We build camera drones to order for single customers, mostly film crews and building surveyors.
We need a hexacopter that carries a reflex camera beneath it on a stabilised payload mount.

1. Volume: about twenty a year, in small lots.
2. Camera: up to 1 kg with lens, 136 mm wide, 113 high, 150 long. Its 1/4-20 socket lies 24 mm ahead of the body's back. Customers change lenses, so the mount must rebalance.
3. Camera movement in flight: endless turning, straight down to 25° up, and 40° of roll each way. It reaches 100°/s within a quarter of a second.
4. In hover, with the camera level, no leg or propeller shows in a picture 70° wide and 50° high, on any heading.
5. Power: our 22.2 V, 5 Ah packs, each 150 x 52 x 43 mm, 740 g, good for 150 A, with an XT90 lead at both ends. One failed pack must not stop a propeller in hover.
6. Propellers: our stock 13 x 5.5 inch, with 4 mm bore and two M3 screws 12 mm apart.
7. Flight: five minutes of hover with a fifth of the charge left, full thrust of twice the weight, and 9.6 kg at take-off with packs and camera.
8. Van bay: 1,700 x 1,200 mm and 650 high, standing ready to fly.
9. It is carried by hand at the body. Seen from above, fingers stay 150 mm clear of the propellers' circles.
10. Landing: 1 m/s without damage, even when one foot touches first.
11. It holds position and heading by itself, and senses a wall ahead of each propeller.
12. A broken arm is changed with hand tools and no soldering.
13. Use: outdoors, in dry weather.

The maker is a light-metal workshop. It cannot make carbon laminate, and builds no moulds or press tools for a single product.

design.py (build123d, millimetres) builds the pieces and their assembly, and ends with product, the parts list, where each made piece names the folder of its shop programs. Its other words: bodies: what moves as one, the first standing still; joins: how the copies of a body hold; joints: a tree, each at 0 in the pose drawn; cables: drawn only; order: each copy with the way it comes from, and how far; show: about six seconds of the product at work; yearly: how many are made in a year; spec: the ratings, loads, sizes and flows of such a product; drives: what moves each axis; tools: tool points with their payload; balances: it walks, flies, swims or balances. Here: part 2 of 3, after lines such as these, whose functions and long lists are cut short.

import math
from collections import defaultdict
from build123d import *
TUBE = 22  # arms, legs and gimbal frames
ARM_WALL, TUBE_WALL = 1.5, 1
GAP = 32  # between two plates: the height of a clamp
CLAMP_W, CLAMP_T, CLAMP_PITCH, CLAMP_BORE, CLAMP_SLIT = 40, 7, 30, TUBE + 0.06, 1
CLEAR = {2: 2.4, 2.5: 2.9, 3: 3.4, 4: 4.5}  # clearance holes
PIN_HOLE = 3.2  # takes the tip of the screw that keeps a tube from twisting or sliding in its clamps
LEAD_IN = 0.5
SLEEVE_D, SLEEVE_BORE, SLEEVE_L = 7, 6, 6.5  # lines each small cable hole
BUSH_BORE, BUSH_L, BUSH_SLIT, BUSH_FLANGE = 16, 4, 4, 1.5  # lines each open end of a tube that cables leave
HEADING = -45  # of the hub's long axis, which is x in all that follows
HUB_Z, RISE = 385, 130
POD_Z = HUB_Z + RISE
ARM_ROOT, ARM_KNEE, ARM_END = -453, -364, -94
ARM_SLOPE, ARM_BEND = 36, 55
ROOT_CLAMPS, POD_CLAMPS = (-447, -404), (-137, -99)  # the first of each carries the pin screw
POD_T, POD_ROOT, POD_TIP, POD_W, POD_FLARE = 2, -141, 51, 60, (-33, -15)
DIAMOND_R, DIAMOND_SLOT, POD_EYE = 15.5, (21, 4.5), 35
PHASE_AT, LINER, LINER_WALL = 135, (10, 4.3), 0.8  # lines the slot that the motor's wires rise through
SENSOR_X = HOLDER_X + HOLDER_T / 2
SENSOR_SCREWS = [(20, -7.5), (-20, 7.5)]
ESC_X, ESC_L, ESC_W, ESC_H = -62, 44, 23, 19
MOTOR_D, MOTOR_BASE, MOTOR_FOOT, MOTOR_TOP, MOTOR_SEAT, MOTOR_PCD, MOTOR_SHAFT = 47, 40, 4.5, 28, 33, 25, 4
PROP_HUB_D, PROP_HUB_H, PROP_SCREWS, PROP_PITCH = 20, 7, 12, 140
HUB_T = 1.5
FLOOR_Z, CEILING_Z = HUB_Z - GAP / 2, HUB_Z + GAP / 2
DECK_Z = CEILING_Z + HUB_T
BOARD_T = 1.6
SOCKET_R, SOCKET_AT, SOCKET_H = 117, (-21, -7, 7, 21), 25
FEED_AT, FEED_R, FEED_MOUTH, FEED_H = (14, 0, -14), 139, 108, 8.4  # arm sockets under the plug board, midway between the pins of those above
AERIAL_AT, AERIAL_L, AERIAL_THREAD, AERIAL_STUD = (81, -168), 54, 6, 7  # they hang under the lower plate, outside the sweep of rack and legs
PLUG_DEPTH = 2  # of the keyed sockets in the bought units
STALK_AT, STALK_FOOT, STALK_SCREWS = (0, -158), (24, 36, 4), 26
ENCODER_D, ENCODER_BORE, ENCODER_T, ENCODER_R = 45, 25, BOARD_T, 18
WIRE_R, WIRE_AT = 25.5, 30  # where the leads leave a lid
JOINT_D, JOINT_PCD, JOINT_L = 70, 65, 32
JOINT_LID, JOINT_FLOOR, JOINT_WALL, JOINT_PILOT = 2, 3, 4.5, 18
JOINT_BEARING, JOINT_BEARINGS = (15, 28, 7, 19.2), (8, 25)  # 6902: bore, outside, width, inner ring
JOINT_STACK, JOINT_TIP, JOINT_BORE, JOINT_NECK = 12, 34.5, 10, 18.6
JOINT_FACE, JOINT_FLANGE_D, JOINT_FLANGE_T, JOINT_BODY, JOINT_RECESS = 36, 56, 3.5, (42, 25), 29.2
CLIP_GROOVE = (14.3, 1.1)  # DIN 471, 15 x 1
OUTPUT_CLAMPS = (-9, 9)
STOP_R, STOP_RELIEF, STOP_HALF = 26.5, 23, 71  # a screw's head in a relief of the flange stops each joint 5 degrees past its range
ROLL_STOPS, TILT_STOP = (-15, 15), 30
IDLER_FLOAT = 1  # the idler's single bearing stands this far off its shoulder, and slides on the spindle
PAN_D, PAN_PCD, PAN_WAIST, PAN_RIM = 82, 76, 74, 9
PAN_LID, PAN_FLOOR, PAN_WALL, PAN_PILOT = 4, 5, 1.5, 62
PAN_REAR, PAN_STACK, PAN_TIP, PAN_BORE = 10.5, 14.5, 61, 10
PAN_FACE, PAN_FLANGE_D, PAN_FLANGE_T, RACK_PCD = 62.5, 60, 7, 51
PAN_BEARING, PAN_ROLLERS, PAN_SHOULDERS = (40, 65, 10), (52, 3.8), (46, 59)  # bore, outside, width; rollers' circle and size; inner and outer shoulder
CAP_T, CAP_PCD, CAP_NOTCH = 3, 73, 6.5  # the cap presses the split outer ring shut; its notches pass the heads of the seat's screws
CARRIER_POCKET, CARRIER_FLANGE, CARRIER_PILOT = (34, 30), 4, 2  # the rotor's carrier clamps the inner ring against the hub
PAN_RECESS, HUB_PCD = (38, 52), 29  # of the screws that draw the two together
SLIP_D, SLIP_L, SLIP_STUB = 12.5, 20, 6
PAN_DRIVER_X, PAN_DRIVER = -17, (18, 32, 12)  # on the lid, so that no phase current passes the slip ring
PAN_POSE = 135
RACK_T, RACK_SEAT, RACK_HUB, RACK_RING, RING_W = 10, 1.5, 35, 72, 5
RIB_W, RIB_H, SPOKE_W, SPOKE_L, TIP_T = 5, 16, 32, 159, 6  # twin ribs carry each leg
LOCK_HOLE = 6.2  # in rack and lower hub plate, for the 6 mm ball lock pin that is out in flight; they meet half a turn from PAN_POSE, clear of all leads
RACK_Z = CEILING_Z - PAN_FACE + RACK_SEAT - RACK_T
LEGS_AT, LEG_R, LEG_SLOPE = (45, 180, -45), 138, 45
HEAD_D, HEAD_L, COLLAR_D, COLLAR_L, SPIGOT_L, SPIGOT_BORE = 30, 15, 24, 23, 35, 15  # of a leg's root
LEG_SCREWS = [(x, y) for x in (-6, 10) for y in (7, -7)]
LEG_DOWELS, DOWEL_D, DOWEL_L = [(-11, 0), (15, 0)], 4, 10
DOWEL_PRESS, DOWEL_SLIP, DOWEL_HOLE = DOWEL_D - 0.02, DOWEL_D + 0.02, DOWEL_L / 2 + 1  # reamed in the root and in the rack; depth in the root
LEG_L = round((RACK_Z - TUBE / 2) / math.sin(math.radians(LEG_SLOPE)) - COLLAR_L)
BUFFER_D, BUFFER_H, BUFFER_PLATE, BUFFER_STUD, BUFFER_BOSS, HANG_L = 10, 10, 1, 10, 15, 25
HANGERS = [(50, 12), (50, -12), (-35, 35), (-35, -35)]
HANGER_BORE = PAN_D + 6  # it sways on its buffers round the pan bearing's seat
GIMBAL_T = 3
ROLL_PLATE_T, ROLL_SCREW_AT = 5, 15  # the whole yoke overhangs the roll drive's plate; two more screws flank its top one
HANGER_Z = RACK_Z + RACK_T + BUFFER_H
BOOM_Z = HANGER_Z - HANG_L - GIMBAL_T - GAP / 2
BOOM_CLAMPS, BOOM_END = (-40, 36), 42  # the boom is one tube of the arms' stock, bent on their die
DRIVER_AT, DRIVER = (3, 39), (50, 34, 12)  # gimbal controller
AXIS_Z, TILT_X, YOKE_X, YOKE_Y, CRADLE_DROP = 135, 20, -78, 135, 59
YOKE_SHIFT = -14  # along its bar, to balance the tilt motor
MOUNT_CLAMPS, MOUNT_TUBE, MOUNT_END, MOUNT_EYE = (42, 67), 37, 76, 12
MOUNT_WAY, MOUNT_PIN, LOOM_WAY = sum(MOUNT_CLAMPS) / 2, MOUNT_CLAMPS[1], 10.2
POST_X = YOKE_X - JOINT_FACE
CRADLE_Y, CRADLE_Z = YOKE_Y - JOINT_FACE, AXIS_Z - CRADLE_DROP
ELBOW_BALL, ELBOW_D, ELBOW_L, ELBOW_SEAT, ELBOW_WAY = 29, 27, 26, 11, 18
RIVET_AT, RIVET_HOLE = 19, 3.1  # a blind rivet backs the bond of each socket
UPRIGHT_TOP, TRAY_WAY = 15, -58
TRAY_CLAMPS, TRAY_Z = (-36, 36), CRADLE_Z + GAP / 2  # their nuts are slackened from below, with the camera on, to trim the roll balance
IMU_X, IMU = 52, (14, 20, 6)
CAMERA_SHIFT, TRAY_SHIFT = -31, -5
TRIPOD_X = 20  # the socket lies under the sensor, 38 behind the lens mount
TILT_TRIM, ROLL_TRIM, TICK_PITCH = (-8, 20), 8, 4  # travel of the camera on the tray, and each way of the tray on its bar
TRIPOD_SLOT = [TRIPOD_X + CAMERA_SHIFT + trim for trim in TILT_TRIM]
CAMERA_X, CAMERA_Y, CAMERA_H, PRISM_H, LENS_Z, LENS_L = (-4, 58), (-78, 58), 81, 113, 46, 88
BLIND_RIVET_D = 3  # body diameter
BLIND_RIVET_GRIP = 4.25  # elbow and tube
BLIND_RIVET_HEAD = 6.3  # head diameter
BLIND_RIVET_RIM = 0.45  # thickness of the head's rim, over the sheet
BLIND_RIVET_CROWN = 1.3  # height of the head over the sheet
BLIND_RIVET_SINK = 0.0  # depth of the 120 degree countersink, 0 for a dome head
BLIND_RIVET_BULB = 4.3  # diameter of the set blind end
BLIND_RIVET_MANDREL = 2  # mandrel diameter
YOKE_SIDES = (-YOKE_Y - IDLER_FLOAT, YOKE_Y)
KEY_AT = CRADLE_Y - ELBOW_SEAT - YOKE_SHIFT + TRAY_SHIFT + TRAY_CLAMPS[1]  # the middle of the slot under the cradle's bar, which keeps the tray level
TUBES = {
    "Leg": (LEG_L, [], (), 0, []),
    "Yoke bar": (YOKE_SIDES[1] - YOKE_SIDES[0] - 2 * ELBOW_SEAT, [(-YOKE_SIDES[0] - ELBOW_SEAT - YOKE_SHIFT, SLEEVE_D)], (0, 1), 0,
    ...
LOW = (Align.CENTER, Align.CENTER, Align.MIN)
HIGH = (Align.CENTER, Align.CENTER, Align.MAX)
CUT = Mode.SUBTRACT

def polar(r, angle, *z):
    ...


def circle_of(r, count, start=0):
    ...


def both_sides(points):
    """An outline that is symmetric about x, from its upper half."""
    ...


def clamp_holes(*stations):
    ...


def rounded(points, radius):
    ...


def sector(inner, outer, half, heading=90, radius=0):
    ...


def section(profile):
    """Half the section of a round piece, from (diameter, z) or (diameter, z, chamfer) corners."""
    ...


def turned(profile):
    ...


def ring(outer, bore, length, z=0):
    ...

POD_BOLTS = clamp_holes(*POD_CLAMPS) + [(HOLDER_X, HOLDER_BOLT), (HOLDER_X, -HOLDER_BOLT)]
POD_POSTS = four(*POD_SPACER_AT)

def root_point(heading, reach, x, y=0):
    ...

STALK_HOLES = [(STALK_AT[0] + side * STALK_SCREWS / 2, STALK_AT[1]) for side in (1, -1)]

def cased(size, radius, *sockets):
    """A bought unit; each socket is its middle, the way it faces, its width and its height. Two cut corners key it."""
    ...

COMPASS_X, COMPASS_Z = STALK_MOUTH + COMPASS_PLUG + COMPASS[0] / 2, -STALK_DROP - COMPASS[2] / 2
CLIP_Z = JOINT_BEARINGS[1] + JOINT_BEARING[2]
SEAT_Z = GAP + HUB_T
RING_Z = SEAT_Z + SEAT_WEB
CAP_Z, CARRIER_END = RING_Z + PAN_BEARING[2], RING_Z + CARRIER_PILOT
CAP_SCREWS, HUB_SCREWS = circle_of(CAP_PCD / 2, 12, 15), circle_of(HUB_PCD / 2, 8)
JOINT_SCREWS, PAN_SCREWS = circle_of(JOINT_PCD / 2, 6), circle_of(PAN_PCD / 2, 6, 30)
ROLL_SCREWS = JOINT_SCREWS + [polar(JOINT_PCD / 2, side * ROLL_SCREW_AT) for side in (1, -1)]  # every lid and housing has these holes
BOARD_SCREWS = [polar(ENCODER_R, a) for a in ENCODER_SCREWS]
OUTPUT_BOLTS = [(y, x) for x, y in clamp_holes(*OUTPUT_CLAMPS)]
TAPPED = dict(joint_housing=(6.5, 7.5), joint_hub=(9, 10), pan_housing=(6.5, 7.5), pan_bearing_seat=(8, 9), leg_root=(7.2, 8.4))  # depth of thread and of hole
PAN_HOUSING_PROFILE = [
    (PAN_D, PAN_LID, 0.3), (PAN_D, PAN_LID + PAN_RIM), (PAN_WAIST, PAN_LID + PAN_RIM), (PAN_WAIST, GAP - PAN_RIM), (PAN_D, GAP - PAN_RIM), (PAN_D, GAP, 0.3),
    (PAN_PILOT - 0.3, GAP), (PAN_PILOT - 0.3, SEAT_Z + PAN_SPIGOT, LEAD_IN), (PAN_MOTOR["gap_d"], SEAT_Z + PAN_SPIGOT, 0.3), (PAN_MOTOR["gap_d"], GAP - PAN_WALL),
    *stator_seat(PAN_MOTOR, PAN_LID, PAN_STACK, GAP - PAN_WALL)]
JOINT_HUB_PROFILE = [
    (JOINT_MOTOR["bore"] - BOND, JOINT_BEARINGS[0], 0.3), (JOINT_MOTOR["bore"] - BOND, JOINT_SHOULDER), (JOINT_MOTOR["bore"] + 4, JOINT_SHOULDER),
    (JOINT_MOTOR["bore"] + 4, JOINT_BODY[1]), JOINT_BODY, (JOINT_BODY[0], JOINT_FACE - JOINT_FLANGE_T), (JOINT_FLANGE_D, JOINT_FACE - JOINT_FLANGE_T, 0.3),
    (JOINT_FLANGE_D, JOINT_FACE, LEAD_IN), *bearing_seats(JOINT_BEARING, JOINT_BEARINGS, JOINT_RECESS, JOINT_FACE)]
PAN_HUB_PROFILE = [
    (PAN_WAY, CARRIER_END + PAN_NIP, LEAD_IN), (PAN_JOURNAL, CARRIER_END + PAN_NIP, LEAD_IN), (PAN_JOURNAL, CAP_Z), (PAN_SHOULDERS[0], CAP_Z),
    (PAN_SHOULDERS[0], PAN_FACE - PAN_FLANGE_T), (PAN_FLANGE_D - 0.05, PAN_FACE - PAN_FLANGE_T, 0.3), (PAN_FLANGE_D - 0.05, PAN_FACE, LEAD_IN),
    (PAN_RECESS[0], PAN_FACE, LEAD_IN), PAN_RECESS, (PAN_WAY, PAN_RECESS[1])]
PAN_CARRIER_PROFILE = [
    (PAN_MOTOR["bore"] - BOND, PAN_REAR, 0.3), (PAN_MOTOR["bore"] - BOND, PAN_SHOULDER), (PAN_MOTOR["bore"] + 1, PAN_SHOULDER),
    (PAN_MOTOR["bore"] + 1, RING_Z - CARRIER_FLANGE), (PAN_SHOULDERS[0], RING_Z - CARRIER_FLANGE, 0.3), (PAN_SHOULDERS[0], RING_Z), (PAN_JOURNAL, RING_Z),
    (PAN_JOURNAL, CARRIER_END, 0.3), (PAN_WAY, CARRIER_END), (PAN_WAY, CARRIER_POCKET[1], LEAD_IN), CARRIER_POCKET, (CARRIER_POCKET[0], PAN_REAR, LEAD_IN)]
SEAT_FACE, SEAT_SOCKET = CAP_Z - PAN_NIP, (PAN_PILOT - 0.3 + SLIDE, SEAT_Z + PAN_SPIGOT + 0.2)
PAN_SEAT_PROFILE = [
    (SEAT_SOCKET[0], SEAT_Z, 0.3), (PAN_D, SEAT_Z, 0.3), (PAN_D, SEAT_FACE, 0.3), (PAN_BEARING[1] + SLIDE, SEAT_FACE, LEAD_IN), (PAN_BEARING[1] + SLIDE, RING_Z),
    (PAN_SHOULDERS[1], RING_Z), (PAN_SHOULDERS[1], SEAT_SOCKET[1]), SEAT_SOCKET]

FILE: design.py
def stop_relief():
    return sector(STOP_RELIEF, JOINT_FLANGE_D, STOP_HALF, 0, 2.2)


def make_joint_hub():
    relief = stop_relief()
    with BuildPart() as hub:
        revolve(section(JOINT_HUB_PROFILE), Axis.Z)
        extrude(relief, amount=JOINT_FACE, dir=(0, 0, 1), mode=CUT)
        with Locations(*[(x, y, JOINT_FACE) for x, y in OUTPUT_BOLTS]):
            Cylinder(3 / 2, TAPPED["joint_hub"][1], align=HIGH, mode=CUT)  # M3
    return hub.part


def make_pan_housing():
    with BuildPart() as housing:
        revolve(section(PAN_HOUSING_PROFILE), Axis.Z)
        with Locations(*[(x, y, z) for x, y in PAN_SCREWS for z in (PAN_LID, GAP - TAPPED["pan_housing"][1])]):
            Cylinder(3 / 2, TAPPED["pan_housing"][1], align=LOW, mode=CUT)  # M3
    return housing.part


def make_pan_hub():
    with BuildPart() as hub:
        revolve(section(PAN_HUB_PROFILE), Axis.Z)
        with Locations(*[(x, y, PAN_FACE) for x, y in circle_of(RACK_PCD / 2, 6)]):
            Cylinder(4 / 2, PAN_FLANGE_T, align=HIGH, mode=CUT)  # M4
        with Locations(*[(x, y, PAN_RECESS[1]) for x, y in HUB_SCREWS]):
            Cylinder(CLEAR[4] / 2, PAN_RECESS[1] - RING_Z, align=HIGH, mode=CUT)
    return hub.part


def make_pan_rotor_carrier():
    with BuildPart() as carrier:
        revolve(section(PAN_CARRIER_PROFILE), Axis.Z)
        with Locations(*[(x, y, CARRIER_END) for x, y in HUB_SCREWS]):
            Cylinder(4 / 2, CARRIER_END - CARRIER_POCKET[1], align=HIGH, mode=CUT)  # M4
    return carrier.part


def make_pan_bearing_seat():
    """Its screws go through the lower hub plate into the housing."""
    with BuildPart() as seat:
        revolve(section(PAN_SEAT_PROFILE), Axis.Z)
        with Locations(*[(x, y, SEAT_FACE) for x, y in PAN_SCREWS]):
            Cylinder(CLEAR[3] / 2, SEAT_FACE - SEAT_Z, align=HIGH, mode=CUT)
        with Locations(*[(x, y, SEAT_FACE) for x, y in CAP_SCREWS]):
            Cylinder(3 / 2, TAPPED["pan_bearing_seat"][1], align=HIGH, mode=CUT)  # M3
    return seat.part


def make_pan_bearing_cap():
    with BuildPart() as cap:
        with BuildSketch():
            Circle(PAN_D / 2)
            Circle(PAN_SHOULDERS[1] / 2, mode=CUT)
            with Locations(*CAP_SCREWS):
                Circle(CLEAR[3] / 2, mode=CUT)
            with PolarLocations(PAN_D / 2, len(PAN_SCREWS), 30):
                SlotCenterToCenter(PAN_D - PAN_PCD, CAP_NOTCH, mode=CUT)
        extrude(amount=CAP_T)
    return cap.part


def make_pan_driver():
    (length, width, height), z = PAN_DRIVER, 7.5
    return cased(PAN_DRIVER, 1.5, ((0, -width / 2, z), (0, -1, 0), 8, 5), ((length / 2, 0, z), (1, 0, 0), 9, 4), ((length / 2, -11.5, z - 0.5), (1, 0, 0), 6, 7))


def make_circlip():
    inner = CLIP_GROOVE[0] / 2
    with BuildPart() as clip:
        with BuildSketch():
            with Locations((0, 0.4)):
                Circle(inner + 1.8)
            with Locations((0, -inner)):
                Rectangle(10, 7)
            Circle(inner + 3.6, mode=Mode.INTERSECT)
            Circle(inner, mode=CUT)
            Rectangle(3.3, 2 * inner, align=(Align.CENTER, Align.MAX), mode=CUT)
            with Locations((3.3, -8.4), (-3.3, -8.4)):
                Circle(0.85, mode=CUT)
        extrude(amount=1)
    return clip.part


def make_cable_bush():
    """Lines the eye of a joint plate and the hole in the tube behind it; pushed in from below z = 0."""
    flange, length = MOUNT_EYE + 3, ROLL_PLATE_T + 8
    return turned([(LOOM_WAY, -BUSH_FLANGE, 0.5), (flange, -BUSH_FLANGE, 0.4), (flange, 0), (MOUNT_EYE - 0.2, 0), (MOUNT_EYE - 0.2, length), (LOOM_WAY, length)])


def make_slip_ring_body():
    return turned([(0, 0), (SLIP_D, 0), (SLIP_D, SLIP_L), (SLIP_STUB + 0.1, SLIP_L), (SLIP_STUB + 0.1, 2), (0, 2)])


def make_slip_ring_rotor():
    return turned([(0, 2.1), (SLIP_STUB, 2.1), (SLIP_STUB, SLIP_L + 7, 0.4), (0, SLIP_L + 7)])


# ================================================================ rack and legs
BUFFERS = circle_of(RACK_RING, 4)


def rack_outline():
    with BuildSketch(mode=Mode.PRIVATE) as face:
        Circle(RACK_RING + RING_W / 2)
        Circle(RACK_RING - RING_W / 2, mode=CUT)
        with Locations(*[Rot(0, 0, heading) for heading in LEGS_AT]):
            Rectangle(SPOKE_L, SPOKE_W, align=(Align.MIN, Align.CENTER))
            Rectangle(LEG_R - 17, SPOKE_W - 2 * RIB_W, align=(Align.MIN, Align.CENTER), mode=CUT)  # between the twin ribs
            with Locations((RACK_RING, 0)):
                Rectangle(BUFFER_BOSS + 1, SPOKE_W)
        Circle(RACK_HUB)
        with Locations(*BUFFERS):
            Circle(BUFFER_BOSS / 2)
        fillet(face.vertices(), 4.5)
    return face.sketch


def rack_steps():
    """Where the rack is lower than its ribs: along the ring, and at a spoke's tip."""
    with BuildSketch(mode=Mode.PRIVATE) as band:
        Circle(RACK_RING + 14)
        Circle(RACK_RING - 14, mode=CUT)
        with Locations(*[Rot(0, 0, heading) * Pos(RACK_RING, side * (SPOKE_W - RIB_W) / 2) for heading in LEGS_AT for side in (1, -1)]):
            Rectangle(RACK_RING, RIB_W, mode=CUT)
        fillet(band.vertices(), 4.5)
    with BuildSketch(mode=Mode.PRIVATE) as tip:
        with Locations((LEG_R, 0)):
            RectangleRounded(2 * (SPOKE_L - LEG_R + 6), SPOKE_W - 2 * RIB_W, 4.5)
    return band.sketch, tip.sketch


RACK_LEG_HOLES, RACK_DOWELS = ([root_point(heading, LEG_R, *point) for heading in LEGS_AT for point in points] for points in (LEG_SCREWS, LEG_DOWELS))


def make_rack():
    outline, (band, tip) = rack_outline(), rack_steps()
    with BuildPart() as rack:
        extrude(outline, amount=RIB_H, dir=(0, 0, 1))
        with BuildSketch(Plane.XY.offset(RACK_T)):
            add(band)
        extrude(amount=RIB_H, mode=CUT)
        with BuildSketch(Plane.XY.offset(TIP_T)):
            for heading in LEGS_AT:
                add(tip, rotation=heading)
        extrude(amount=RIB_H, mode=CUT)
        with Locations((0, 0, RACK_T - RACK_SEAT)):
            Cylinder(PAN_FLANGE_D / 2, RIB_H, align=LOW, mode=CUT)
        Cylinder(SLIP_STUB / 2 + 0.1, RACK_T, align=LOW, mode=CUT)
        with Locations(*circle_of(RACK_PCD / 2, 6), *RACK_LEG_HOLES):
            Cylinder(CLEAR[4] / 2, RACK_T, align=LOW, mode=CUT)
        with Locations(*RACK_DOWELS):
            Cylinder(DOWEL_SLIP / 2, TIP_T, align=LOW, mode=CUT)
        with Locations(polar(RACK_RING, LEGS_AT[-1])):  # between a leg's ribs, outside the hanger
            Cylinder(LOCK_HOLE / 2, RACK_T, align=LOW, mode=CUT)
        with Locations(*BUFFERS):
            Cylinder(4 / 2, RACK_T, align=LOW, mode=CUT)  # M4
    return rack.part


SPIGOT_D = TUBE - 2 * TUBE_WALL - 0.15
LEG_ROOT_PROFILE = [(0, -HEAD_D / 2 - 1), (HEAD_D, -HEAD_D / 2 - 1), (HEAD_D, HEAD_L + 1, LEAD_IN), (COLLAR_D, HEAD_L + 1), (COLLAR_D, COLLAR_L, 0.3), (SPIGOT_D, COLLAR_L),
                    (SPIGOT_D, COLLAR_L + SPIGOT_L, 1), (SPIGOT_BORE, COLLAR_L + SPIGOT_L), (SPIGOT_BORE, COLLAR_L),
                    (0, COLLAR_L - SPIGOT_BORE / 2 * math.tan(math.radians(20)))]
LEG_FACE = Rot(0, -90 - LEG_SLOPE, 0)  # the slanted face, whose z points up into the rack


def make_leg_root():
    """Its axis is z, toward the foot. Four screws take the leg's bending, and two dowels its twist."""
    with BuildPart() as root:
        revolve(section(LEG_ROOT_PROFILE), Axis.Z)
        with Locations(LEG_FACE):
            Box(2 * HEAD_D, 2 * HEAD_D, HEAD_D, align=LOW, mode=CUT)
            with Locations(*LEG_SCREWS):
                Cylinder(4 / 2, TAPPED["leg_root"][1], align=HIGH, mode=CUT)  # M4
            with Locations(*LEG_DOWELS):
                Cylinder(DOWEL_PRESS / 2, DOWEL_HOLE, align=HIGH, mode=CUT)
    return root.part


def tube_holes(name):
    """Place along the tube, angle from +x, diameter."""
    length, ways, ends, angle, pins = TUBES[name]
    inset = RIVET_AT - ELBOW_SEAT
    return [(z, 0, d) for z, d in ways] + [(length - inset if end else inset, angle, RIVET_HOLE) for end in ends] + [(z, 180, PIN_HOLE) for z in pins]


def make_tube(name):
    """Along z from 0."""
    with BuildPart() as tube:
        with BuildSketch():
            Circle(TUBE / 2)
            Circle(TUBE / 2 - TUBE_WALL, mode=CUT)
        extrude(amount=TUBES[name][0])
        for z, angle, d in tube_holes(name):
            with Locations(Pos(0, 0, z) * Rot(0, 0, angle) * Rot(0, 90, 0)):
                Cylinder(d / 2, TUBE, align=LOW, mode=CUT)
    return tube.part


def make_leg():
    return make_tube("Leg")


BOOM_DROP = BOOM_Z - AXIS_Z
# the point on the tube's axis, the way out, the diameter: the cables' eye and the two pin holes
BOOM_HOLES = [((POST_X, 0, MOUNT_WAY - BOOM_DROP), (-1, 0, 0), MOUNT_EYE), ((POST_X, 0, MOUNT_PIN - BOOM_DROP), (1, 0, 0), PIN_HOLE),
              ((BOOM_CLAMPS[1], 0, 0), (0, 0, -1), PIN_HOLE)]


def make_boom():
    """Runs back along x from under the hanger, and bends down to the roll drive."""
    with BuildPart() as boom:
        with BuildLine(Plane.XZ) as path:
            FilletPolyline((BOOM_END, 0), (POST_X, 0), (POST_X, MOUNT_TUBE - BOOM_DROP), radius=ARM_BEND)
        with BuildSketch(Plane.YZ.offset(BOOM_END)):
            Circle(TUBE / 2)
            Circle(TUBE / 2 - ARM_WALL, mode=CUT)
        sweep(path=path.wire())
        for point, way, d in BOOM_HOLES:
            with Locations(Plane(point, z_dir=way)):
                Cylinder(d / 2, TUBE, align=LOW, mode=CUT)
    return boom.part


def make_yoke_bar():
    return make_tube("Yoke bar")


def make_yoke_arm():
    return make_tube("Yoke arm")


def make_cradle_upright():
    return make_tube("Cradle upright")


def make_cradle_bar():
    tube = make_tube("Cradle bar")
    with BuildPart() as bar:
        add(tube)
        with BuildSketch(Plane.XZ):
            with Locations((0, KEY_AT)):
                SlotCenterToCenter(2 * ROLL_TRIM, PIN_HOLE, rotation=90)
        extrude(amount=-TUBE, mode=CUT)
    return bar.part


def make_foot():
    """Its three barbs stand 0.4 into the tube's wall."""
    bore = TUBE - 2 * TUBE_WALL
    barbs = [corner for z in (-2, -6.5, -11) for corner in ((bore - 1, z), (bore + 0.8, z), (bore - 1, z - 3.5))]
    with BuildPart() as foot:
        Sphere(TUBE / 2, arc_size1=0, align=LOW)
        revolve(section([(bore - 7, 0), (bore - 1, 0), *barbs, (bore - 1, -16), (bore - 7, -16)]), Axis.Z)
    return foot.part


def make_buffer_stud():
    return turned([(0, -BUFFER_STUD), (4, -BUFFER_STUD, 0.5), (4, 0), (BUFFER_D - 0.6, 0), (BUFFER_D - 0.6, BUFFER_PLATE), (0, BUFFER_PLATE)])


def make_buffer_rubber():
    return ring(BUFFER_D, 0, BUFFER_H - 2 * BUFFER_PLATE, BUFFER_PLATE)


def make_hanger():
    """Stands on the buffers, so that the gimbal's weight presses them."""
    with BuildPart() as hanger:
        with BuildSketch():
            add(rounded(circle_of(RACK_RING + 12, 4), 8))
            Circle(HANGER_BORE / 2, mode=CUT)
            with Locations(*BUFFERS):
                Circle(CLEAR[4] / 2, mode=CUT)
            with Locations(*HANGERS):
                Circle(CLEAR[3] / 2, mode=CUT)
        extrude(amount=GIMBAL_T)
    return hanger.part


# ================================================================ gimbal
def make_boom_plate():
    with BuildPart() as plate:
        with BuildSketch():
            add(rounded([(57, -21), (57, 21), (28, 56), (-26, 56), (-43, 40), (-57, 20), (-57, -20), (-41, -43), (-28, -43), (-10, -21)], 4))
            RectangleRounded(56, 28, 8, mode=CUT)
            with Locations(DRIVER_AT):
                RectangleRounded(30, 16, 5, mode=CUT)
            with Locations(*HANGERS, *clamp_holes(*BOOM_CLAMPS)):
                Circle(CLEAR[3] / 2, mode=CUT)
        extrude(amount=GIMBAL_T)
    return plate.part


def make_gimbal_controller():
    length, width, height = DRIVER
    return cased(DRIVER, 2, ((-DRIVER_AT[0], width / 2, height / 2 - 2), (0, 1, 0), 14, 3.6), ((length / 2, 0, height / 2), (1, 0, 0), 20, 7))


def make_attitude_sensor():
    return cased(IMU, 1, ((0, 0, IMU[2]), (0, 0, 1), 9, 6))


RIVET_R = TUBE / 2 - TUBE_WALL - 0.15 + BLIND_RIVET_GRIP  # a flat pad under each head
RIVET_SEATS = [Pos(-RIVET_R, 0, RIVET_AT) * Rot(0, -90, 0), Pos(RIVET_AT, 0, -RIVET_R) * Rot(180, 0, 0)]


def make_elbow():
    """Its sockets point along +x and +z."""
    with BuildPart() as elbow:
        Sphere(ELBOW_BALL / 2, rotation=(90, 0, 225))
        with Locations(Rot(0, 0, 0), Rot(0, 90, 0)):
            Cylinder(ELBOW_D / 2, ELBOW_L, align=LOW)
        with Locations(*RIVET_SEATS):
            Cylinder(BLIND_RIVET_HEAD / 2 + 0.5, 2, align=HIGH)
        Sphere(ELBOW_WAY / 2 + 1, rotation=(90, 0, 225), mode=CUT)
        with Locations(Rot(0, 0, 0), Rot(0, 90, 0)):
            Cylinder(ELBOW_WAY / 2, ELBOW_L, align=LOW, mode=CUT)
            with Locations((0, 0, ELBOW_SEAT)):
                Cylinder(TUBE / 2 + 0.15, ELBOW_L, align=LOW, mode=CUT)
            with Locations((0, 0, ELBOW_L)):
                Cone(TUBE / 2 + 0.15, TUBE / 2 + 0.15 + LEAD_IN, 1, align=HIGH, mode=CUT)
        with Locations(*RIVET_SEATS):
            Cylinder(RIVET_HOLE / 2, ELBOW_D / 2, mode=CUT)
    return elbow.part


def make_joint_plate(thickness=GIMBAL_T, screws=JOINT_SCREWS):
    """Carries a joint at its origin, and is clamped to a tube that runs along x."""
    with BuildPart() as plate:
        with BuildSketch() as face:
            Circle(JOINT_D / 2 + 1.5)
            Polygon(*both_sides([(MOUNT_END, CLAMP_W / 2), (MOUNT_CLAMPS[0] + 2, CLAMP_W / 2 + 1), (10, JOINT_D / 2 - 2)]), align=None)
            fillet(face.vertices(), 3)
            Circle(JOINT_PILOT / 2, mode=CUT)
            with Locations(*screws):
                Circle(CLEAR[2.5] / 2, mode=CUT)
            with Locations(*clamp_holes(*MOUNT_CLAMPS)):
                Circle(CLEAR[3] / 2, mode=CUT)
            with Locations((MOUNT_WAY, 0)):
                Circle(MOUNT_EYE / 2, mode=CUT)
            with PolarLocations(WIRE_R - 2.5, 6, WIRE_AT):
                Circle(SLEEVE_D / 2 + 3, mode=CUT)
        extrude(amount=thickness)
    return plate.part


def make_roll_plate():
    return make_joint_plate(ROLL_PLATE_T, ROLL_SCREWS)


STUD_HOLE = 3  # drilled, for flush clinch studs
TRAY_STUDS = [(TILT_X + x, y) for y, x in clamp_holes(*TRAY_CLAMPS)]
TRAY_OUTLINE = [(TRIPOD_SLOT[0] - 12, -74), (38, -74), (38, -91), (96, -91), (96, -41), (47, -41), (47, 50), (TRIPOD_SLOT[0] - 12, 50)]
# the camera's front face is read against these, to find a balance again
TICKS, TICK_Y = range(CAMERA_X[1] + CAMERA_SHIFT + TILT_TRIM[0], CAMERA_X[1] + CAMERA_SHIFT + TILT_TRIM[1], TICK_PITCH), (42, 48)


def make_camera_tray():
    with BuildPart() as tray:
        with BuildSketch():
            add(rounded(TRAY_OUTLINE, 2))
            with Locations((sum(TRIPOD_SLOT) / 2, 0)):
                SlotCenterToCenter(TRIPOD_SLOT[1] - TRIPOD_SLOT[0], 6.6, mode=CUT)  # 1/4-20 UNC tripod screw; slides to balance the camera
            with Locations((79, -66)), GridLocations(0, 22, 1, 2):
                RectangleRounded(24, 17, 2, mode=CUT)
            with Locations((52, -77)):
                RectangleRounded(18, 17, 2, mode=CUT)
            with Locations((27, 0)):
                RectangleRounded(24, 48, 4, mode=CUT)
            with Locations((20, -56), (-14, -56), (-14, -29), (-14, 29)):
                RectangleRounded(24, 20, 4, mode=CUT)
            with Locations(*TRAY_STUDS):
                Circle(STUD_HOLE / 2, mode=CUT)
        extrude(amount=GIMBAL_T)
        with Locations(*[(x, sum(TICK_Y) / 2, GIMBAL_T) for x in TICKS]):
            Box(0.2, TICK_Y[1] - TICK_Y[0], 0.3, align=HIGH, mode=CUT)
    return tray.part


CAMERA_PORT = (44, 25)  # along and up its left side
LENS_PROFILE = [(0, 0), (66, 0), (66, 8), (72, 8), (72, 60), (69, 60), (69, 62), (73, 62), (73, 68), (69, 68), (69, 70), (72, 70), (72, 76), (67, 76),
                (67, LENS_L, 1), (61, LENS_L), (60, LENS_L - 2), (0, LENS_L - 2)]


def make_camera():
    (back, front), (right, left), lens = CAMERA_X, CAMERA_Y, turned(LENS_PROFILE)
    with BuildPart() as camera:
        with BuildSketch(Plane.YZ.offset(back)) as face:
            with Locations(((right + left) / 2, CAMERA_H / 2)):
                Rectangle(left - right, CAMERA_H)
            chamfer(face.vertices().group_by(Axis.Y)[-1], 9)
            fillet(face.vertices(), 4)
        extrude(amount=front - back)
        with BuildSketch(Plane.XY.offset(2)):  # grip
            with Locations((front, right + 17)):
                RectangleRounded(24, 30, 10)
        extrude(amount=CAMERA_H - 14)
        with BuildSketch(Plane.YZ.offset(back + 4)):  # prism and flash
            Polygon((-27, CAMERA_H - 1), (27, CAMERA_H - 1), (22, PRISM_H - 10), (14, PRISM_H), (-14, PRISM_H), (-22, PRISM_H - 10), align=None)
        extrude(amount=front - back)
        with BuildSketch(Plane.YZ.offset(front)):
            Polygon((-24, CAMERA_H + 8), (24, CAMERA_H + 8), (22, PRISM_H - 10), (14, PRISM_H), (-14, PRISM_H), (-22, PRISM_H - 10), align=None)
        extrude(amount=22)
        with BuildSketch(Plane.XZ):
            Polygon((back, CAMERA_H + 8), (38, PRISM_H), (38, PRISM_H + 5), (back, PRISM_H + 5), align=None)
        extrude(amount=30, both=True, mode=CUT)
        with Locations(Pos(front, 0, LENS_Z) * Rot(0, 90, 0)):
            add(lens)
        with Locations((21, -45, CAMERA_H)):
            Cylinder(12, 12, align=LOW)  # mode dial
        with Locations((back, -6, 38)):
            Box(2, 70, 50, mode=CUT)  # screen
        with Locations((CAMERA_PORT[0], left, CAMERA_PORT[1])):
            Box(5, 2 * PLUG_DEPTH, 12, mode=CUT)  # video and shutter socket
        with Locations((TRIPOD_X, 0, 0)):
            Cylinder(6.35 / 2, 6.5, align=LOW, mode=CUT)
    return camera.part


def make_camera_screw():
    """Its wheel lies behind the cradle's bar, where fingers turn it and it draws out downward."""
    with BuildPart() as screw:
        revolve(section([(0, -8), (6.35, -8, 0.6), (6.35, 0), (22, 0, 0.4), (22, 4, 0.4), (0, 4)]), Axis.Z)
        with PolarLocations(11.4, 24):
            Cylinder(1, 12, mode=CUT)
    return screw.part


# ================================================================ standard parts
def make_screw(standard, d, length):
    """Button head ISO 7380 or cap head ISO 4762."""
    across, high, key = {("ISO7380", 2.5): (4.7, 1.4, 1.5), ("ISO7380", 3): (5.7, 1.65, 2), ("ISO7380", 4): (7.6, 2.2, 2.5),
                         ("ISO4762", 2): (3.8, 2, 1.5), ("ISO4762", 2.5): (4.5, 2.5, 2), ("ISO4762", 3): (5.5, 3, 2.5), ("ISO4762", 4): (7, 4, 3)}[standard, d]
    head = {"ISO7380": [(d, 0), (across, 0), (across, 0.15 * high), (0.88 * across, 0.5 * high), (0.68 * across, 0.82 * high), (0.46 * across, high)],
            "ISO4762": [(d, 0), (across, 0), (across, high, 0.1 * d)]}[standard]
    with BuildPart() as screw:
        revolve(section([(0, -length), (d, -length, 0.12 * d), *head, (0, high)]), Axis.Z)
        with BuildSketch(Plane.XY.offset(high)):
            RegularPolygon(key / 2, 6, major_radius=False)
        extrude(amount=-0.35 * d, mode=CUT)
    return screw.part


def make_tapping_screw():
    with BuildPart() as screw:
        revolve(section([(0, -6.5), (0.4, -6.5), (2.2, -4.7), (2.2, 0), (4.2, 0), (4.2, 1.8, 0.7), (0, 1.8)]), Axis.Z)
        with Locations((0, 0, 1.8)):
            Box(2, 0.5, 1, align=HIGH, mode=CUT)
            Box(0.5, 2, 1, align=HIGH, mode=CUT)
    return screw.part


def make_lock_nut(d):
    across, hexagon, high = {3: (5.5, 2.4, 4), 4: (7, 3.2, 5)}[d]
    with BuildPart() as nut:
        with BuildSketch():
            RegularPolygon(across / 2, 6, major_radius=False)
        extrude(amount=hexagon)
        revolve(section([(0, hexagon), (0.94 * across, hexagon), (0.8 * across, high), (0, high)]), Axis.Z)
        Cylinder(d / 2, 2 * high, mode=CUT)
    return nut.part


def make_aerial_nut():
    with BuildPart() as nut:
        with BuildSketch():
            RegularPolygon(10 / 2, 6, major_radius=False)
            Circle(AERIAL_THREAD / 2, mode=CUT)
        extrude(amount=3)
    return nut.part


def make_dowel():
    return turned([(0, 0), (DOWEL_D, 0, 0.4), (DOWEL_D, DOWEL_L, 0.4), (0, DOWEL_L)])


def make_tray_stud():
    return turned([(0, 0), (3, 0), (3, 40, 0.36), (0, 40)])

def make_blind_rivet_body():
    bore, back = BLIND_RIVET_MANDREL / 2, -BLIND_RIVET_GRIP
    with BuildPart() as body:
        with BuildSketch(Plane.XZ):
            with BuildLine():
                Polyline((BLIND_RIVET_HEAD / 2, BLIND_RIVET_RIM), (BLIND_RIVET_HEAD / 2, 0), (BLIND_RIVET_D / 2, -BLIND_RIVET_SINK), (BLIND_RIVET_D / 2, back))
                Spline((BLIND_RIVET_D / 2, back), (BLIND_RIVET_BULB / 2, back - 0.4 * BLIND_RIVET_D), (0.54 * BLIND_RIVET_D, back - BLIND_RIVET_D), tangents=((1, 0), (-0.2, -1)))  # swollen by the mandrel
                Polyline((0.54 * BLIND_RIVET_D, back - BLIND_RIVET_D), (bore, back - BLIND_RIVET_D), (bore, BLIND_RIVET_CROWN))
                ThreePointArc((bore, BLIND_RIVET_CROWN), (0.32 * BLIND_RIVET_HEAD, BLIND_RIVET_RIM + 0.72 * (BLIND_RIVET_CROWN - BLIND_RIVET_RIM)), (BLIND_RIVET_HEAD / 2, BLIND_RIVET_RIM))
            make_face()
        revolve(axis=Axis.Z)
    return body.part


def make_blind_rivet_mandrel():
    top, tail = 0.3 * BLIND_RIVET_CROWN, -BLIND_RIVET_GRIP - BLIND_RIVET_D
    with BuildPart() as mandrel:
        with Locations((0, 0, (top + tail) / 2)):
            Cylinder(BLIND_RIVET_MANDREL / 2, top - tail)  # broken off inside the head
        with Locations((0, 0, tail - 0.2 * BLIND_RIVET_D)):
            Cylinder(0.46 * BLIND_RIVET_D, 0.4 * BLIND_RIVET_D)
        fillet(mandrel.edges().group_by(Axis.Z)[0], 0.25 * BLIND_RIVET_D)
    return mandrel.part


# ================================================================ where everything goes, and in what order
# Medium threadlocker goes on each metric screw that has no lock nut, on the buffers' lower studs and on the aerials' nuts.
# Yoke and cradle are bonded in a jig that holds their limbs parallel; the idler's bolts are tightened last, with the cradle swinging freely.
places, bodies, joins, order, drives, joints = defaultdict(list), defaultdict(list), [], [], [], []
FLIP, HERE = Rot(180, 0, 0), Location()
CRAFT, PAN = Rot(0, 0, HEADING), Rot(0, 0, PAN_POSE)
UP, DOWN, AHEAD, BEHIND = (0, 0, 1), (0, 0, -1), (1, 0, 0), (-1, 0, 0)


def at(place, point):
    return [round(v, 4) for v in (CRAFT * place * Pos(*point)).position]


def toward(place, way):
    return [round(v, 6) for v in (CRAFT * place * Pos(*way)).position - (CRAFT * place).position]


def frame_at(origin, x, z):
    return Location(Plane(origin, x_dir=x, z_dir=z))


def copy(name, place, body="frame"):
    places[name].append(CRAFT * place)
    bodies[body].append(f"{name}-{len(places[name])}")
    return bodies[body][-1]


def copies(name, place, points, z, body="frame", turn=HERE):
    return [copy(name, place * Pos(x, y, z) * turn, body) for x, y in points]


def put(names, place=HERE, way=UP, travel=50):
    return {"put": [names] if isinstance(names, str) else list(names), "from": toward(place, way), "travel": travel}


def group(name, first, *steps):
    order.append({"group": name, "steps": [{"put": [first]}, *steps]})
    return "@" + name


def join(kind, one, *others):
    joins.extend([one, other, kind] for other in others)


def clamps(place, stations, tube, body="frame", name="Tube clamp"):
    """On a tube that runs along x."""
    names = copies(name, place, [(x, 0) for x in stations], 0, body)
    join("clamp", tube, *names)
    return names


def bolted(place, points, top, bottom, body="frame", name="Clamp bolt"):
    """Bolts from above and lock nuts from below."""
    return [put(copies(name, place, points, top, body), place), put(copies("Lock nut", place, points, bottom, body, FLIP), place, DOWN, 12)]


def pinned(place, station, body):
    """The step that puts a screw through a clamp and into its tube's wall, which then neither turns nor slides."""
    return put(copy("Gimbal pin screw", place * Pos(station, 0, GAP / 2), body), place, travel=10)


def bushed(tube, end, inward, place, body="frame"):
    """The step that lines a tube's end."""
    mouth = place * frame_at(end, UP, inward)
    liner = copy("Tube bush", mouth, body)
    join("glue", liner, tube)
    return put(liner, mouth, DOWN, 10)


def drive(name, on, moves, place, span, by, rated, peak, speed):
    joints.append({"name": name, "type": "hinge", "on": on, "moves": moves, "at": at(place, (0, 0, 0)), "axis": toward(place, UP), **({"range": span} if span else {})})
    drives.append({"joint": name, "by": by, "rated": rated, "peak": peak, "speed": speed})


def arm_place(heading, reach):
    return Rot(0, 0, heading) * Pos(reach, 0, POD_Z)


def build_arm(number, heading, reach, sense, pose):
    """An arm with its pod; gives the group, the propeller and its screws."""
    pod, rotor = arm_place(heading, reach), f"rotor {number}"
    seat = pod * Pos(0, 0, GAP / 2 + POD_T)
    spun = seat * Rot(0, 0, pose - heading)
    top, bottom = (copy("Pod plate", pod * Pos(0, 0, z)) for z in (GAP / 2, -GAP / 2 - POD_T))
    motor = [copy("Motor base", seat), copy("Motor windings", seat), copy("Motor bell", spun, rotor)]
    liner = copy("Slot liner", pod * Pos(*polar(DIAMOND_R, PHASE_AT, GAP / 2)) * Rot(0, 0, PHASE_AT + 90))
    join("glue", liner, top)
    roof = group(f"motor plate {number}", top, put(liner, way=DOWN, travel=10), put(motor),
                 put(copies("Motor screw", pod, circle_of(MOTOR_PCD / 2, 4), GAP / 2, turn=FLIP), way=DOWN, travel=12))
    face = pod * Pos(SENSOR_X + BOARD_T, 0, 0)
    nose = group(f"sensor {number}", copy("Sensor holder", pod), put(copy("Range sensor", pod * Pos(SENSOR_X, 0, 0)), pod, AHEAD, 30),
                 put([copy("Sensor screw", face * Pos(0, y, z) * Rot(0, 90, 0)) for y, z in SENSOR_SCREWS], pod, AHEAD, 25))
    tube, speed = copy("Arm", pod), copy("Speed controller", pod * Pos(ESC_X, 0, -GAP / 2))
    join("glue", speed, bottom)  # heat-conducting tape
    boom = group(f"tube {number}", tube, put(clamps(pod, POD_CLAMPS, tube), pod, AHEAD, 60), put(clamps(pod * Pos(0, 0, -RISE), ROOT_CLAMPS, tube), pod, BEHIND, 60),
                 bushed(tube, (ARM_ROOT, 0, -RISE), AHEAD, pod), bushed(tube, (ARM_END, 0, 0), BEHIND, pod))
    outside = GAP / 2 + POD_T
    arm = group(f"arm {number}", bottom, put([speed, *copies("Pod spacer", pod, POD_POSTS, -GAP / 2)]),
                put(copies("Plate screw", pod, POD_POSTS, -outside, turn=FLIP), way=DOWN, travel=15), put(nose), put(boom, travel=40), put(roof),
                *bolted(pod, POD_BOLTS, outside, -outside, name="Long clamp bolt"), put(copies("Plate screw", pod, POD_POSTS, outside)),
                put(copy("Pod pin screw", pod * Pos(POD_CLAMPS[0], 0, outside))))
    # 500 rpm/V on 22.2 V: 0.68 N m at 36 A and 9300 rpm, for 33 N of thrust
    drive(rotor, "frame", rotor, seat if sense > 0 else seat * FLIP, None, [motor[0], motor[2]], 0.4, 0.68, 9300 * 6)
    propeller = copy("Propeller CCW" if sense > 0 else "Propeller CW", spun * Pos(0, 0, MOTOR_SEAT), rotor)
    return arm, propeller, copies("Propeller screw", spun, [(PROP_SCREWS / 2, 0), (-PROP_SCREWS / 2, 0)], MOTOR_SEAT + PROP_HUB_H, rotor)


def motor_and_encoder(kind, label, place, fixed, moving, cover, housing, hub, floor, stack, rear, lining="Cable sleeve"):
    """Bonds a frameless motor and the encoder's magnet in; gives both groups, the encoder's steps, and stator and rotor."""
    seat = place * Pos(0, 0, stack)
    stator, coils, rotor = copy(f"{kind} stator", seat, fixed), copy(f"{kind} coils", seat, fixed), copy(f"{kind} rotor", seat, moving)
    magnet = copy(f"{kind} magnet", place * Pos(0, 0, rear), moving)
    join("glue", stator, housing)
    join("glue", hub, rotor, magnet)
    sleeve = copy(lining, place * Pos(*polar(WIRE_R, WIRE_AT, floor)) * FLIP, fixed)
    join("glue", sleeve, cover)
    encoder = [put(sleeve, place, travel=70), put(copy("Encoder board", place * Pos(0, 0, floor), fixed), place, travel=70),
               put(copies("Encoder screw", place, BOARD_SCREWS, floor + ENCODER_T, fixed), place, travel=70)]
    return (group(f"{label} stator", housing, put([stator, coils], place, DOWN, 40)),
            group(f"{label} rotor", hub, put(rotor, place, DOWN, 30), put(magnet, place, DOWN, 10)),
            encoder, [stator, rotor])


def bearings(kind, place, stations, fixed, moving, spindle, hub):
    pairs = [[copy(f"{kind} bearing inner ring", place * Pos(0, 0, z), fixed), copy(f"{kind} bearing outer ring", place * Pos(0, 0, z), moving)] for z in stations]
    join("glue", spindle, *[pair[0] for pair in pairs])  # retaining compound; shoulders and the clip take the thrust
    join("glue", hub, *[pair[1] for pair in pairs])
    return [put(pair, place, travel=70) for pair in pairs]


PAN_PLACE = Pos(0, 0, CEILING_Z) * FLIP


def build_pan_drive():
    """The stator goes onto the lower plate from above, and the rotor, built into its bearing, from below."""
    place, ring_place = PAN_PLACE, PAN_PLACE * Pos(0, 0, RING_Z)
    spindle, housing, seat = (copy(name, place) for name in ("Pan spindle", "Pan housing", "Pan bearing seat"))
    hub, carrier = (copy(name, PAN * place, "rack") for name in ("Pan hub", "Pan rotor carrier"))
    shell, core, encoder, by = motor_and_encoder("Pan", "pan", place, "frame", "rack", spindle, housing, carrier, PAN_FLOOR, PAN_STACK, PAN_REAR)
    inner, outer = copy("Pan bearing inner ring", ring_place, "rack"), copy("Pan bearing outer ring", ring_place)
    join("glue", hub, inner)  # retaining compound; carrier and cap clamp the rings against their shoulders
    join("glue", seat, outer)
    slip = [copy(name, place * Pos(0, 0, PAN_TIP - SLIP_L), body) for name, body in (("Slip ring body", "frame"), ("Slip ring rotor", "rack"))]
    join("glue", slip[0], spindle)
    drive("pan", "frame", "rack", Pos(0, 0, FLOOR_Z), None, by, 0.75, 1.5, 120)  # 7.2 A, and 14.4 A at the driver's limit
    fixed = group("pan drive", spindle, *encoder, put(shell, place, travel=70), put(slip, place, travel=30))
    turning = group("pan bearing", seat, put([inner, outer], place, travel=15), put(copy("Pan bearing cap", place * Pos(0, 0, CAP_Z)), place, travel=10),
                    put(copies("Pan cap screw", place, CAP_SCREWS, CAP_Z + CAP_T), place, travel=15), put(hub, place, travel=20), put(core, place, DOWN, 15),
                    put(copies("Pan hub screw", PAN * place, HUB_SCREWS, PAN_RECESS[1], "rack"), place, travel=35))
    return [put(fixed, travel=80), put(turning, place, travel=60), put(copies("Pan seat screw", place, PAN_SCREWS, SEAT_FACE), place)], spindle, slip[1]


def build_joint(label, place, fixed, moving, stops, driven=True, roll=False):
    """A gimbal joint on its plate; stops are the stop screws' angles from the middle of the flange's relief."""
    plate, thickness, screw, holes = ("Roll plate", ROLL_PLATE_T, "Roll screw", ROLL_SCREWS) if roll else ("Joint plate", GIMBAL_T, "Joint screw", JOINT_SCREWS)
    clocked = place * Rot(0, 0, -2 * TILT_STOP if -TILT_STOP in stops else 0)
    cover, housing = copy("Joint lid", place, fixed), copy("Joint housing", clocked, fixed)
    if driven:
        hub = copy("Joint hub", place, moving)
        shell, core, encoder, by = motor_and_encoder("Joint", label, place, fixed, moving, cover, housing, hub, JOINT_FLOOR, JOINT_STACK, JOINT_BEARINGS[0],
                                                     "Roll sleeve" if roll else "Cable sleeve")
        rear, front = bearings("Joint", place, JOINT_BEARINGS, fixed, moving, cover, hub)
        clip = copy("Circlip", place * Pos(0, 0, CLIP_Z), fixed)
        join("snap", clip, cover)
        inside = [*encoder, rear, put(shell, place), put(core, place), front, put(clip, place, travel=12)]
    else:  # the tilt drive alone locates the axis; the idler floats along it on one bearing
        hub, seat, by = copy("Joint hub", place * Pos(0, 0, IDLER_FLOAT), moving), place * Pos(0, 0, JOINT_BEARINGS[0] + IDLER_FLOAT), None
        pair = [copy("Joint bearing inner ring", seat, fixed), copy("Joint bearing outer ring", seat, moving)]
        join("glue", hub, pair[1])  # retaining compound
        inside = [put(housing, place), put(group(f"{label} hub", hub, put(pair, place, DOWN, 10)), place)]
    return group(label, cover, *inside,
                 put(copies("Stop screw", place, [polar(STOP_R, a) for a in stops], JOINT_L, fixed), place, travel=15),
                 put(copy(plate, place * Pos(0, 0, -thickness), fixed), place, DOWN, 15),
                 put(copies(screw, place, holes, -thickness, fixed, FLIP), place, DOWN, 20)), by


def mount_clamps(place, tube, body, roll=False):
    """Between a joint's plate and the tube that carries it: the clamps, the steps that bolt them and line the cables' way, and the step that pins them."""
    thickness, holes = ROLL_PLATE_T if roll else GIMBAL_T, clamp_holes(*MOUNT_CLAMPS)
    axis, liner = place * Pos(0, 0, GAP / 2), copy("Cable bush", place * Pos(MOUNT_WAY, 0, -thickness), body)
    join("glue", liner, tube)
    if roll:
        bolts = bolted(axis * FLIP, holes, GAP / 2 + thickness, -GAP / 2, body, "Long clamp bolt")
    else:  # heads inward and nuts outward: the cradle's elbows swing close past these clamps
        bolts = bolted(axis, holes, GAP / 2, -GAP / 2 - thickness, body)
    return clamps(axis, MOUNT_CLAMPS, tube, body), [*bolts, put(liner, place, DOWN, 15)], pinned(axis, MOUNT_PIN, body)


def output_clamps(place, tube, body, pin):
    """Between a joint's flange and the tube that it turns: the clamps, the step that bolts them, and the step that pins them."""
    axis = place * Pos(0, 0, JOINT_FACE + GAP / 2) * Rot(0, 0, 90)
    return (clamps(axis, OUTPUT_CLAMPS, tube, body, "Blue tube clamp"), put(copies("Clamp bolt", place, OUTPUT_BOLTS, JOINT_FACE + GAP, body), place),
            pinned(axis, pin, body))


def sleeved(name, place, body):
    """A tube, and the step that lines its cable hole."""
    mouth = place * Pos(TUBE / 2 - TUBE_WALL - 0.7, 0, TUBES[name][1][0][0]) * Rot(0, 90, 0)
    tube, sleeve = copy(name, place, body), copy("Cable sleeve", mouth, body)
    join("glue", sleeve, tube)
    return tube, put(sleeve, mouth, travel=10)


def elbow(place, body, *tubes):
    """An elbow on its two tubes, and the steps that rivet them."""
    name = copy("Elbow", place, body)
    join("glue", name, *tubes)
    steps = []
    for seat in RIVET_SEATS:
        rivet = [copy(part, place * seat, body) for part in ("Elbow rivet", "Elbow rivet mandrel")]
        join("crimp", *rivet)  # the set rivet grips what is left of its mandrel
        steps.append(put(rivet, place * seat, travel=12))
    return name, steps


def bonded_u(label, body, bar, on_bar, limbs, on_limbs, corners, out, pins):
    """A cross bar, two elbows and two limbs that point along out, each tube with its clamps and their pin screw."""
    elbows, rivets = zip(*[elbow(YOKE * frame_at(corner, (0, -side, 0), out), body, bar, limb) for side, corner, limb in zip(SIDES, corners, limbs)])
    return group(label, bar, put(on_bar, PAN, (0, 1, 0), 150), *[put(name, PAN, (0, side, 0), 30) for side, name in zip(SIDES, elbows)],
                 put(limbs, PAN, out, 30), *rivets[0], *rivets[1], put(on_limbs, PAN, out, 45), *pins)


SIDES = (-1, 1)  # right, left
YOKE, TRAY = PAN * Pos(0, YOKE_SHIFT, 0), PAN * Pos(0, TRAY_SHIFT, TRAY_Z)
ROLL_PLACE = PAN * frame_at((POST_X - GAP / 2, 0, AXIS_Z), UP, AHEAD)
TILT_PLACES = [YOKE * frame_at((TILT_X, y + side * GAP / 2, AXIS_Z), BEHIND, (0, -side, 0)) for side, y in zip(SIDES, YOKE_SIDES)]


def build_gimbal():
    right, left = (YOKE * frame_at((TILT_X, s * CRADLE_Y, AXIS_Z + UPRIGHT_TOP), (0, s, 0), DOWN) for s in SIDES)
    upright, upright_sleeve = sleeved("Cradle upright", right, "cradle")
    uprights = [upright, copy("Cradle upright", left, "cradle")]
    cradle_bar, cradle_sleeve = sleeved("Cradle bar", YOKE * frame_at((TILT_X, ELBOW_SEAT - CRADLE_Y, CRADLE_Z), AHEAD, (0, 1, 0)), "cradle")
    yoke_arms = [copy("Yoke arm", YOKE * frame_at((TILT_X - MOUNT_TUBE, y, AXIS_Z), (0, s, 0), BEHIND), "yoke") for s, y in zip(SIDES, YOKE_SIDES)]
    yoke_bar, yoke_sleeve = sleeved("Yoke bar", YOKE * frame_at((YOKE_X, YOKE_SIDES[0] + ELBOW_SEAT, AXIS_Z), BEHIND, (0, 1, 0)), "yoke")
    top = PAN * Pos(0, 0, BOOM_Z)
    boom = copy("Boom", top, "rack")
    flanges = [TILT_PLACES[0] * Pos(0, 0, IDLER_FLOAT), TILT_PLACES[1]]
    tilt_outputs = [output_clamps(place, tube, "cradle", pin) for place, tube, pin in zip(flanges, uprights, OUTPUT_CLAMPS)]
    tilt_mounts = [mount_clamps(place, tube, "yoke") for place, tube in zip(TILT_PLACES, yoke_arms)]
    roll_output, roll_mount = output_clamps(ROLL_PLACE, yoke_bar, "yoke", OUTPUT_CLAMPS[1]), mount_clamps(ROLL_PLACE, boom, "rack", roll=True)

    # the two bonded and riveted frames, and the boom; the clamps of tray and boom have their pin screws below
    bar = TRAY * Pos(TILT_X, 0, -GAP / 2) * Rot(0, 0, 90) * FLIP
    cradle = bonded_u("cradle frame", "cradle", cradle_bar, clamps(bar, TRAY_CLAMPS, cradle_bar, "cradle"), uprights, tilt_outputs[0][0] + tilt_outputs[1][0],
                      [(TILT_X, s * CRADLE_Y, CRADLE_Z) for s in SIDES], UP, [pinned(bar, TRAY_CLAMPS[1], "cradle"), tilt_outputs[0][2], tilt_outputs[1][2]])
    yoke = bonded_u("yoke frame", "yoke", yoke_bar, roll_output[0], yoke_arms, tilt_mounts[0][0] + tilt_mounts[1][0],
                    [(YOKE_X, y, AXIS_Z) for y in YOKE_SIDES], AHEAD, [roll_output[2], tilt_mounts[0][2], tilt_mounts[1][2]])
    gallows = group("boom frame", boom, put(roll_mount[0], way=DOWN), roll_mount[2], put(clamps(top * FLIP, BOOM_CLAMPS, boom, "rack"), PAN, AHEAD, 110),
                    pinned(top * FLIP, BOOM_CLAMPS[1], "rack"), bushed(boom, (BOOM_END, 0, 0), BEHIND, top, "rack"))

    # from the tray outward
    tray, sensor = copy("Camera tray", TRAY, "cradle"), copy("Attitude sensor", PAN * Pos(IMU_X, TRAY_WAY, TRAY_Z) * FLIP, "cradle")
    studs = copies("Tray stud", TRAY, TRAY_STUDS, GIMBAL_T, "cradle", FLIP)
    plate, driver = copy("Boom plate", top * Pos(0, 0, GAP / 2), "rack"), copy("Gimbal controller", top * Pos(*DRIVER_AT, GAP / 2) * FLIP, "rack")
    join("press", tray, *studs)
    join("glue", sensor, tray)  # double-sided tape
    join("glue", driver, plate)  # heat-conducting tape
    idler, _ = build_joint("tilt idler", TILT_PLACES[0], "yoke", "cradle", [TILT_STOP], driven=False)
    tilt, tilt_by = build_joint("tilt drive", TILT_PLACES[1], "yoke", "cradle", [-TILT_STOP])
    roll, roll_by = build_joint("roll drive", ROLL_PLACE, "rack", "yoke", ROLL_STOPS, roll=True)
    # the roll range is that in flight; on the floor the yoke has room for 35 degrees
    drive("roll", "rack", "yoke", ROLL_PLACE, [-45, 45], roll_by, 0.5, 1, 120)  # 5.5 A, and 11 A at the controller's limit
    drive("tilt", "yoke", "cradle", TILT_PLACES[0], [-30, 90], tilt_by, 0.5, 1, 120)
    return group("gimbal", cradle, upright_sleeve, cradle_sleeve, put(group("tray", tray, put(studs)), travel=110),
                 put(copies("Lock nut", TRAY, TRAY_STUDS, -GAP, "cradle", FLIP), way=DOWN, travel=12), put(sensor, way=DOWN),
                 put(idler, TILT_PLACES[0], DOWN, 30), tilt_outputs[0][1], put(tilt, TILT_PLACES[1], DOWN, 30), tilt_outputs[1][1],
                 put(yoke, PAN, BEHIND, 70), yoke_sleeve, *tilt_mounts[1][1], *tilt_mounts[0][1],
                 put(roll, ROLL_PLACE, DOWN, 30), roll_output[1], put(gallows, travel=60), *roll_mount[1],
                 put(plate), *bolted(top, clamp_holes(*BOOM_CLAMPS), GAP / 2 + GIMBAL_T, -GAP / 2, "rack"), put(driver, way=DOWN))


def build_rack(slip_rotor):
    rack, legs = copy("Rack", PAN * Pos(0, 0, RACK_Z), "rack"), []
    join("glue", slip_rotor, rack)  # a dab of silicone drives the slip ring
    for number, heading in enumerate(LEGS_AT, 1):
        place = PAN * Rot(0, 0, heading) * Pos(LEG_R, 0, RACK_Z) * LEG_FACE.inverse()
        root, leg, foot = (copy(name, place * Pos(0, 0, z), "rack") for name, z in (("Leg root", 0), ("Leg", COLLAR_L), ("Foot", COLLAR_L + LEG_L)))
        dowels = copies("Leg dowel", place * LEG_FACE, LEG_DOWELS, -DOWEL_L / 2, "rack")
        join("press", root, *dowels)
        join("glue", root, leg)
        join("press", foot, leg)
        legs.append(put(group(f"leg {number}", root, put(dowels, travel=10), put(leg, place), put(foot, place, travel=25)), way=DOWN))
    parts = (("Buffer stud", HERE), ("Buffer rubber", HERE), ("Buffer stud", Pos(0, 0, BUFFER_H) * FLIP))
    buffers = [[copy(name, PAN * Pos(x, y, RACK_Z + RACK_T) * place, "rack") for name, place in parts] for x, y in BUFFERS]
    hanger = group("hanger", copy("Hanger", PAN * Pos(0, 0, HANGER_Z), "rack"), put(copies("Hanger spacer", PAN, HANGERS, HANGER_Z - HANG_L, "rack"), way=DOWN),
                   put(copies("Plate screw", PAN, HANGERS, HANGER_Z + GIMBAL_T, "rack")))
    return group("rack", rack, *legs, put(copies("Leg screw", PAN, RACK_LEG_HOLES, RACK_Z + TIP_T, "rack")), *[put(buffer) for buffer in buffers], put(hanger),
                 put(copies("Buffer nut", PAN, BUFFERS, HANGER_Z + GIMBAL_T, "rack")))


def build_plug_board(number, turn):
    place = Rot(0, 0, turn) * Pos(0, 0, DECK_Z)
    board = copy("Plug board", place)
    above = [copy("Red battery socket" if abs(a) > 10 else "Battery socket", place * Rot(0, 0, 90 + a) * Pos(SOCKET_R, 0, BOARD_T)) for a in SOCKET_AT]
    below = [copy("Arm socket", place * Rot(0, 0, a) * Pos(0, FEED_R, 0)) for a in FEED_AT]
    join("solder", board, *above, *below)
    return group(f"plug board {number}", board, put(above), put(below, way=DOWN))


STALK_PLACE = Pos(*STALK_AT, FLOOR_Z - HUB_T) * Rot(0, 0, -90)


def build_compass():
    stalk, compass = copy("Compass stalk", STALK_PLACE), copy("Compass", STALK_PLACE * Pos(COMPASS_X, 0, COMPASS_Z))
    join("glue", compass, stalk)  # double-sided tape
    return [put(group("compass", stalk, put(compass, travel=15)), way=DOWN, travel=15),
            put(copies("Stalk bolt", HERE, STALK_HOLES, FLOOR_Z - HUB_T - STALK_FOOT[2], turn=FLIP), way=DOWN, travel=15),
            put(copies("Lock nut", HERE, STALK_HOLES, FLOOR_Z), travel=12)]
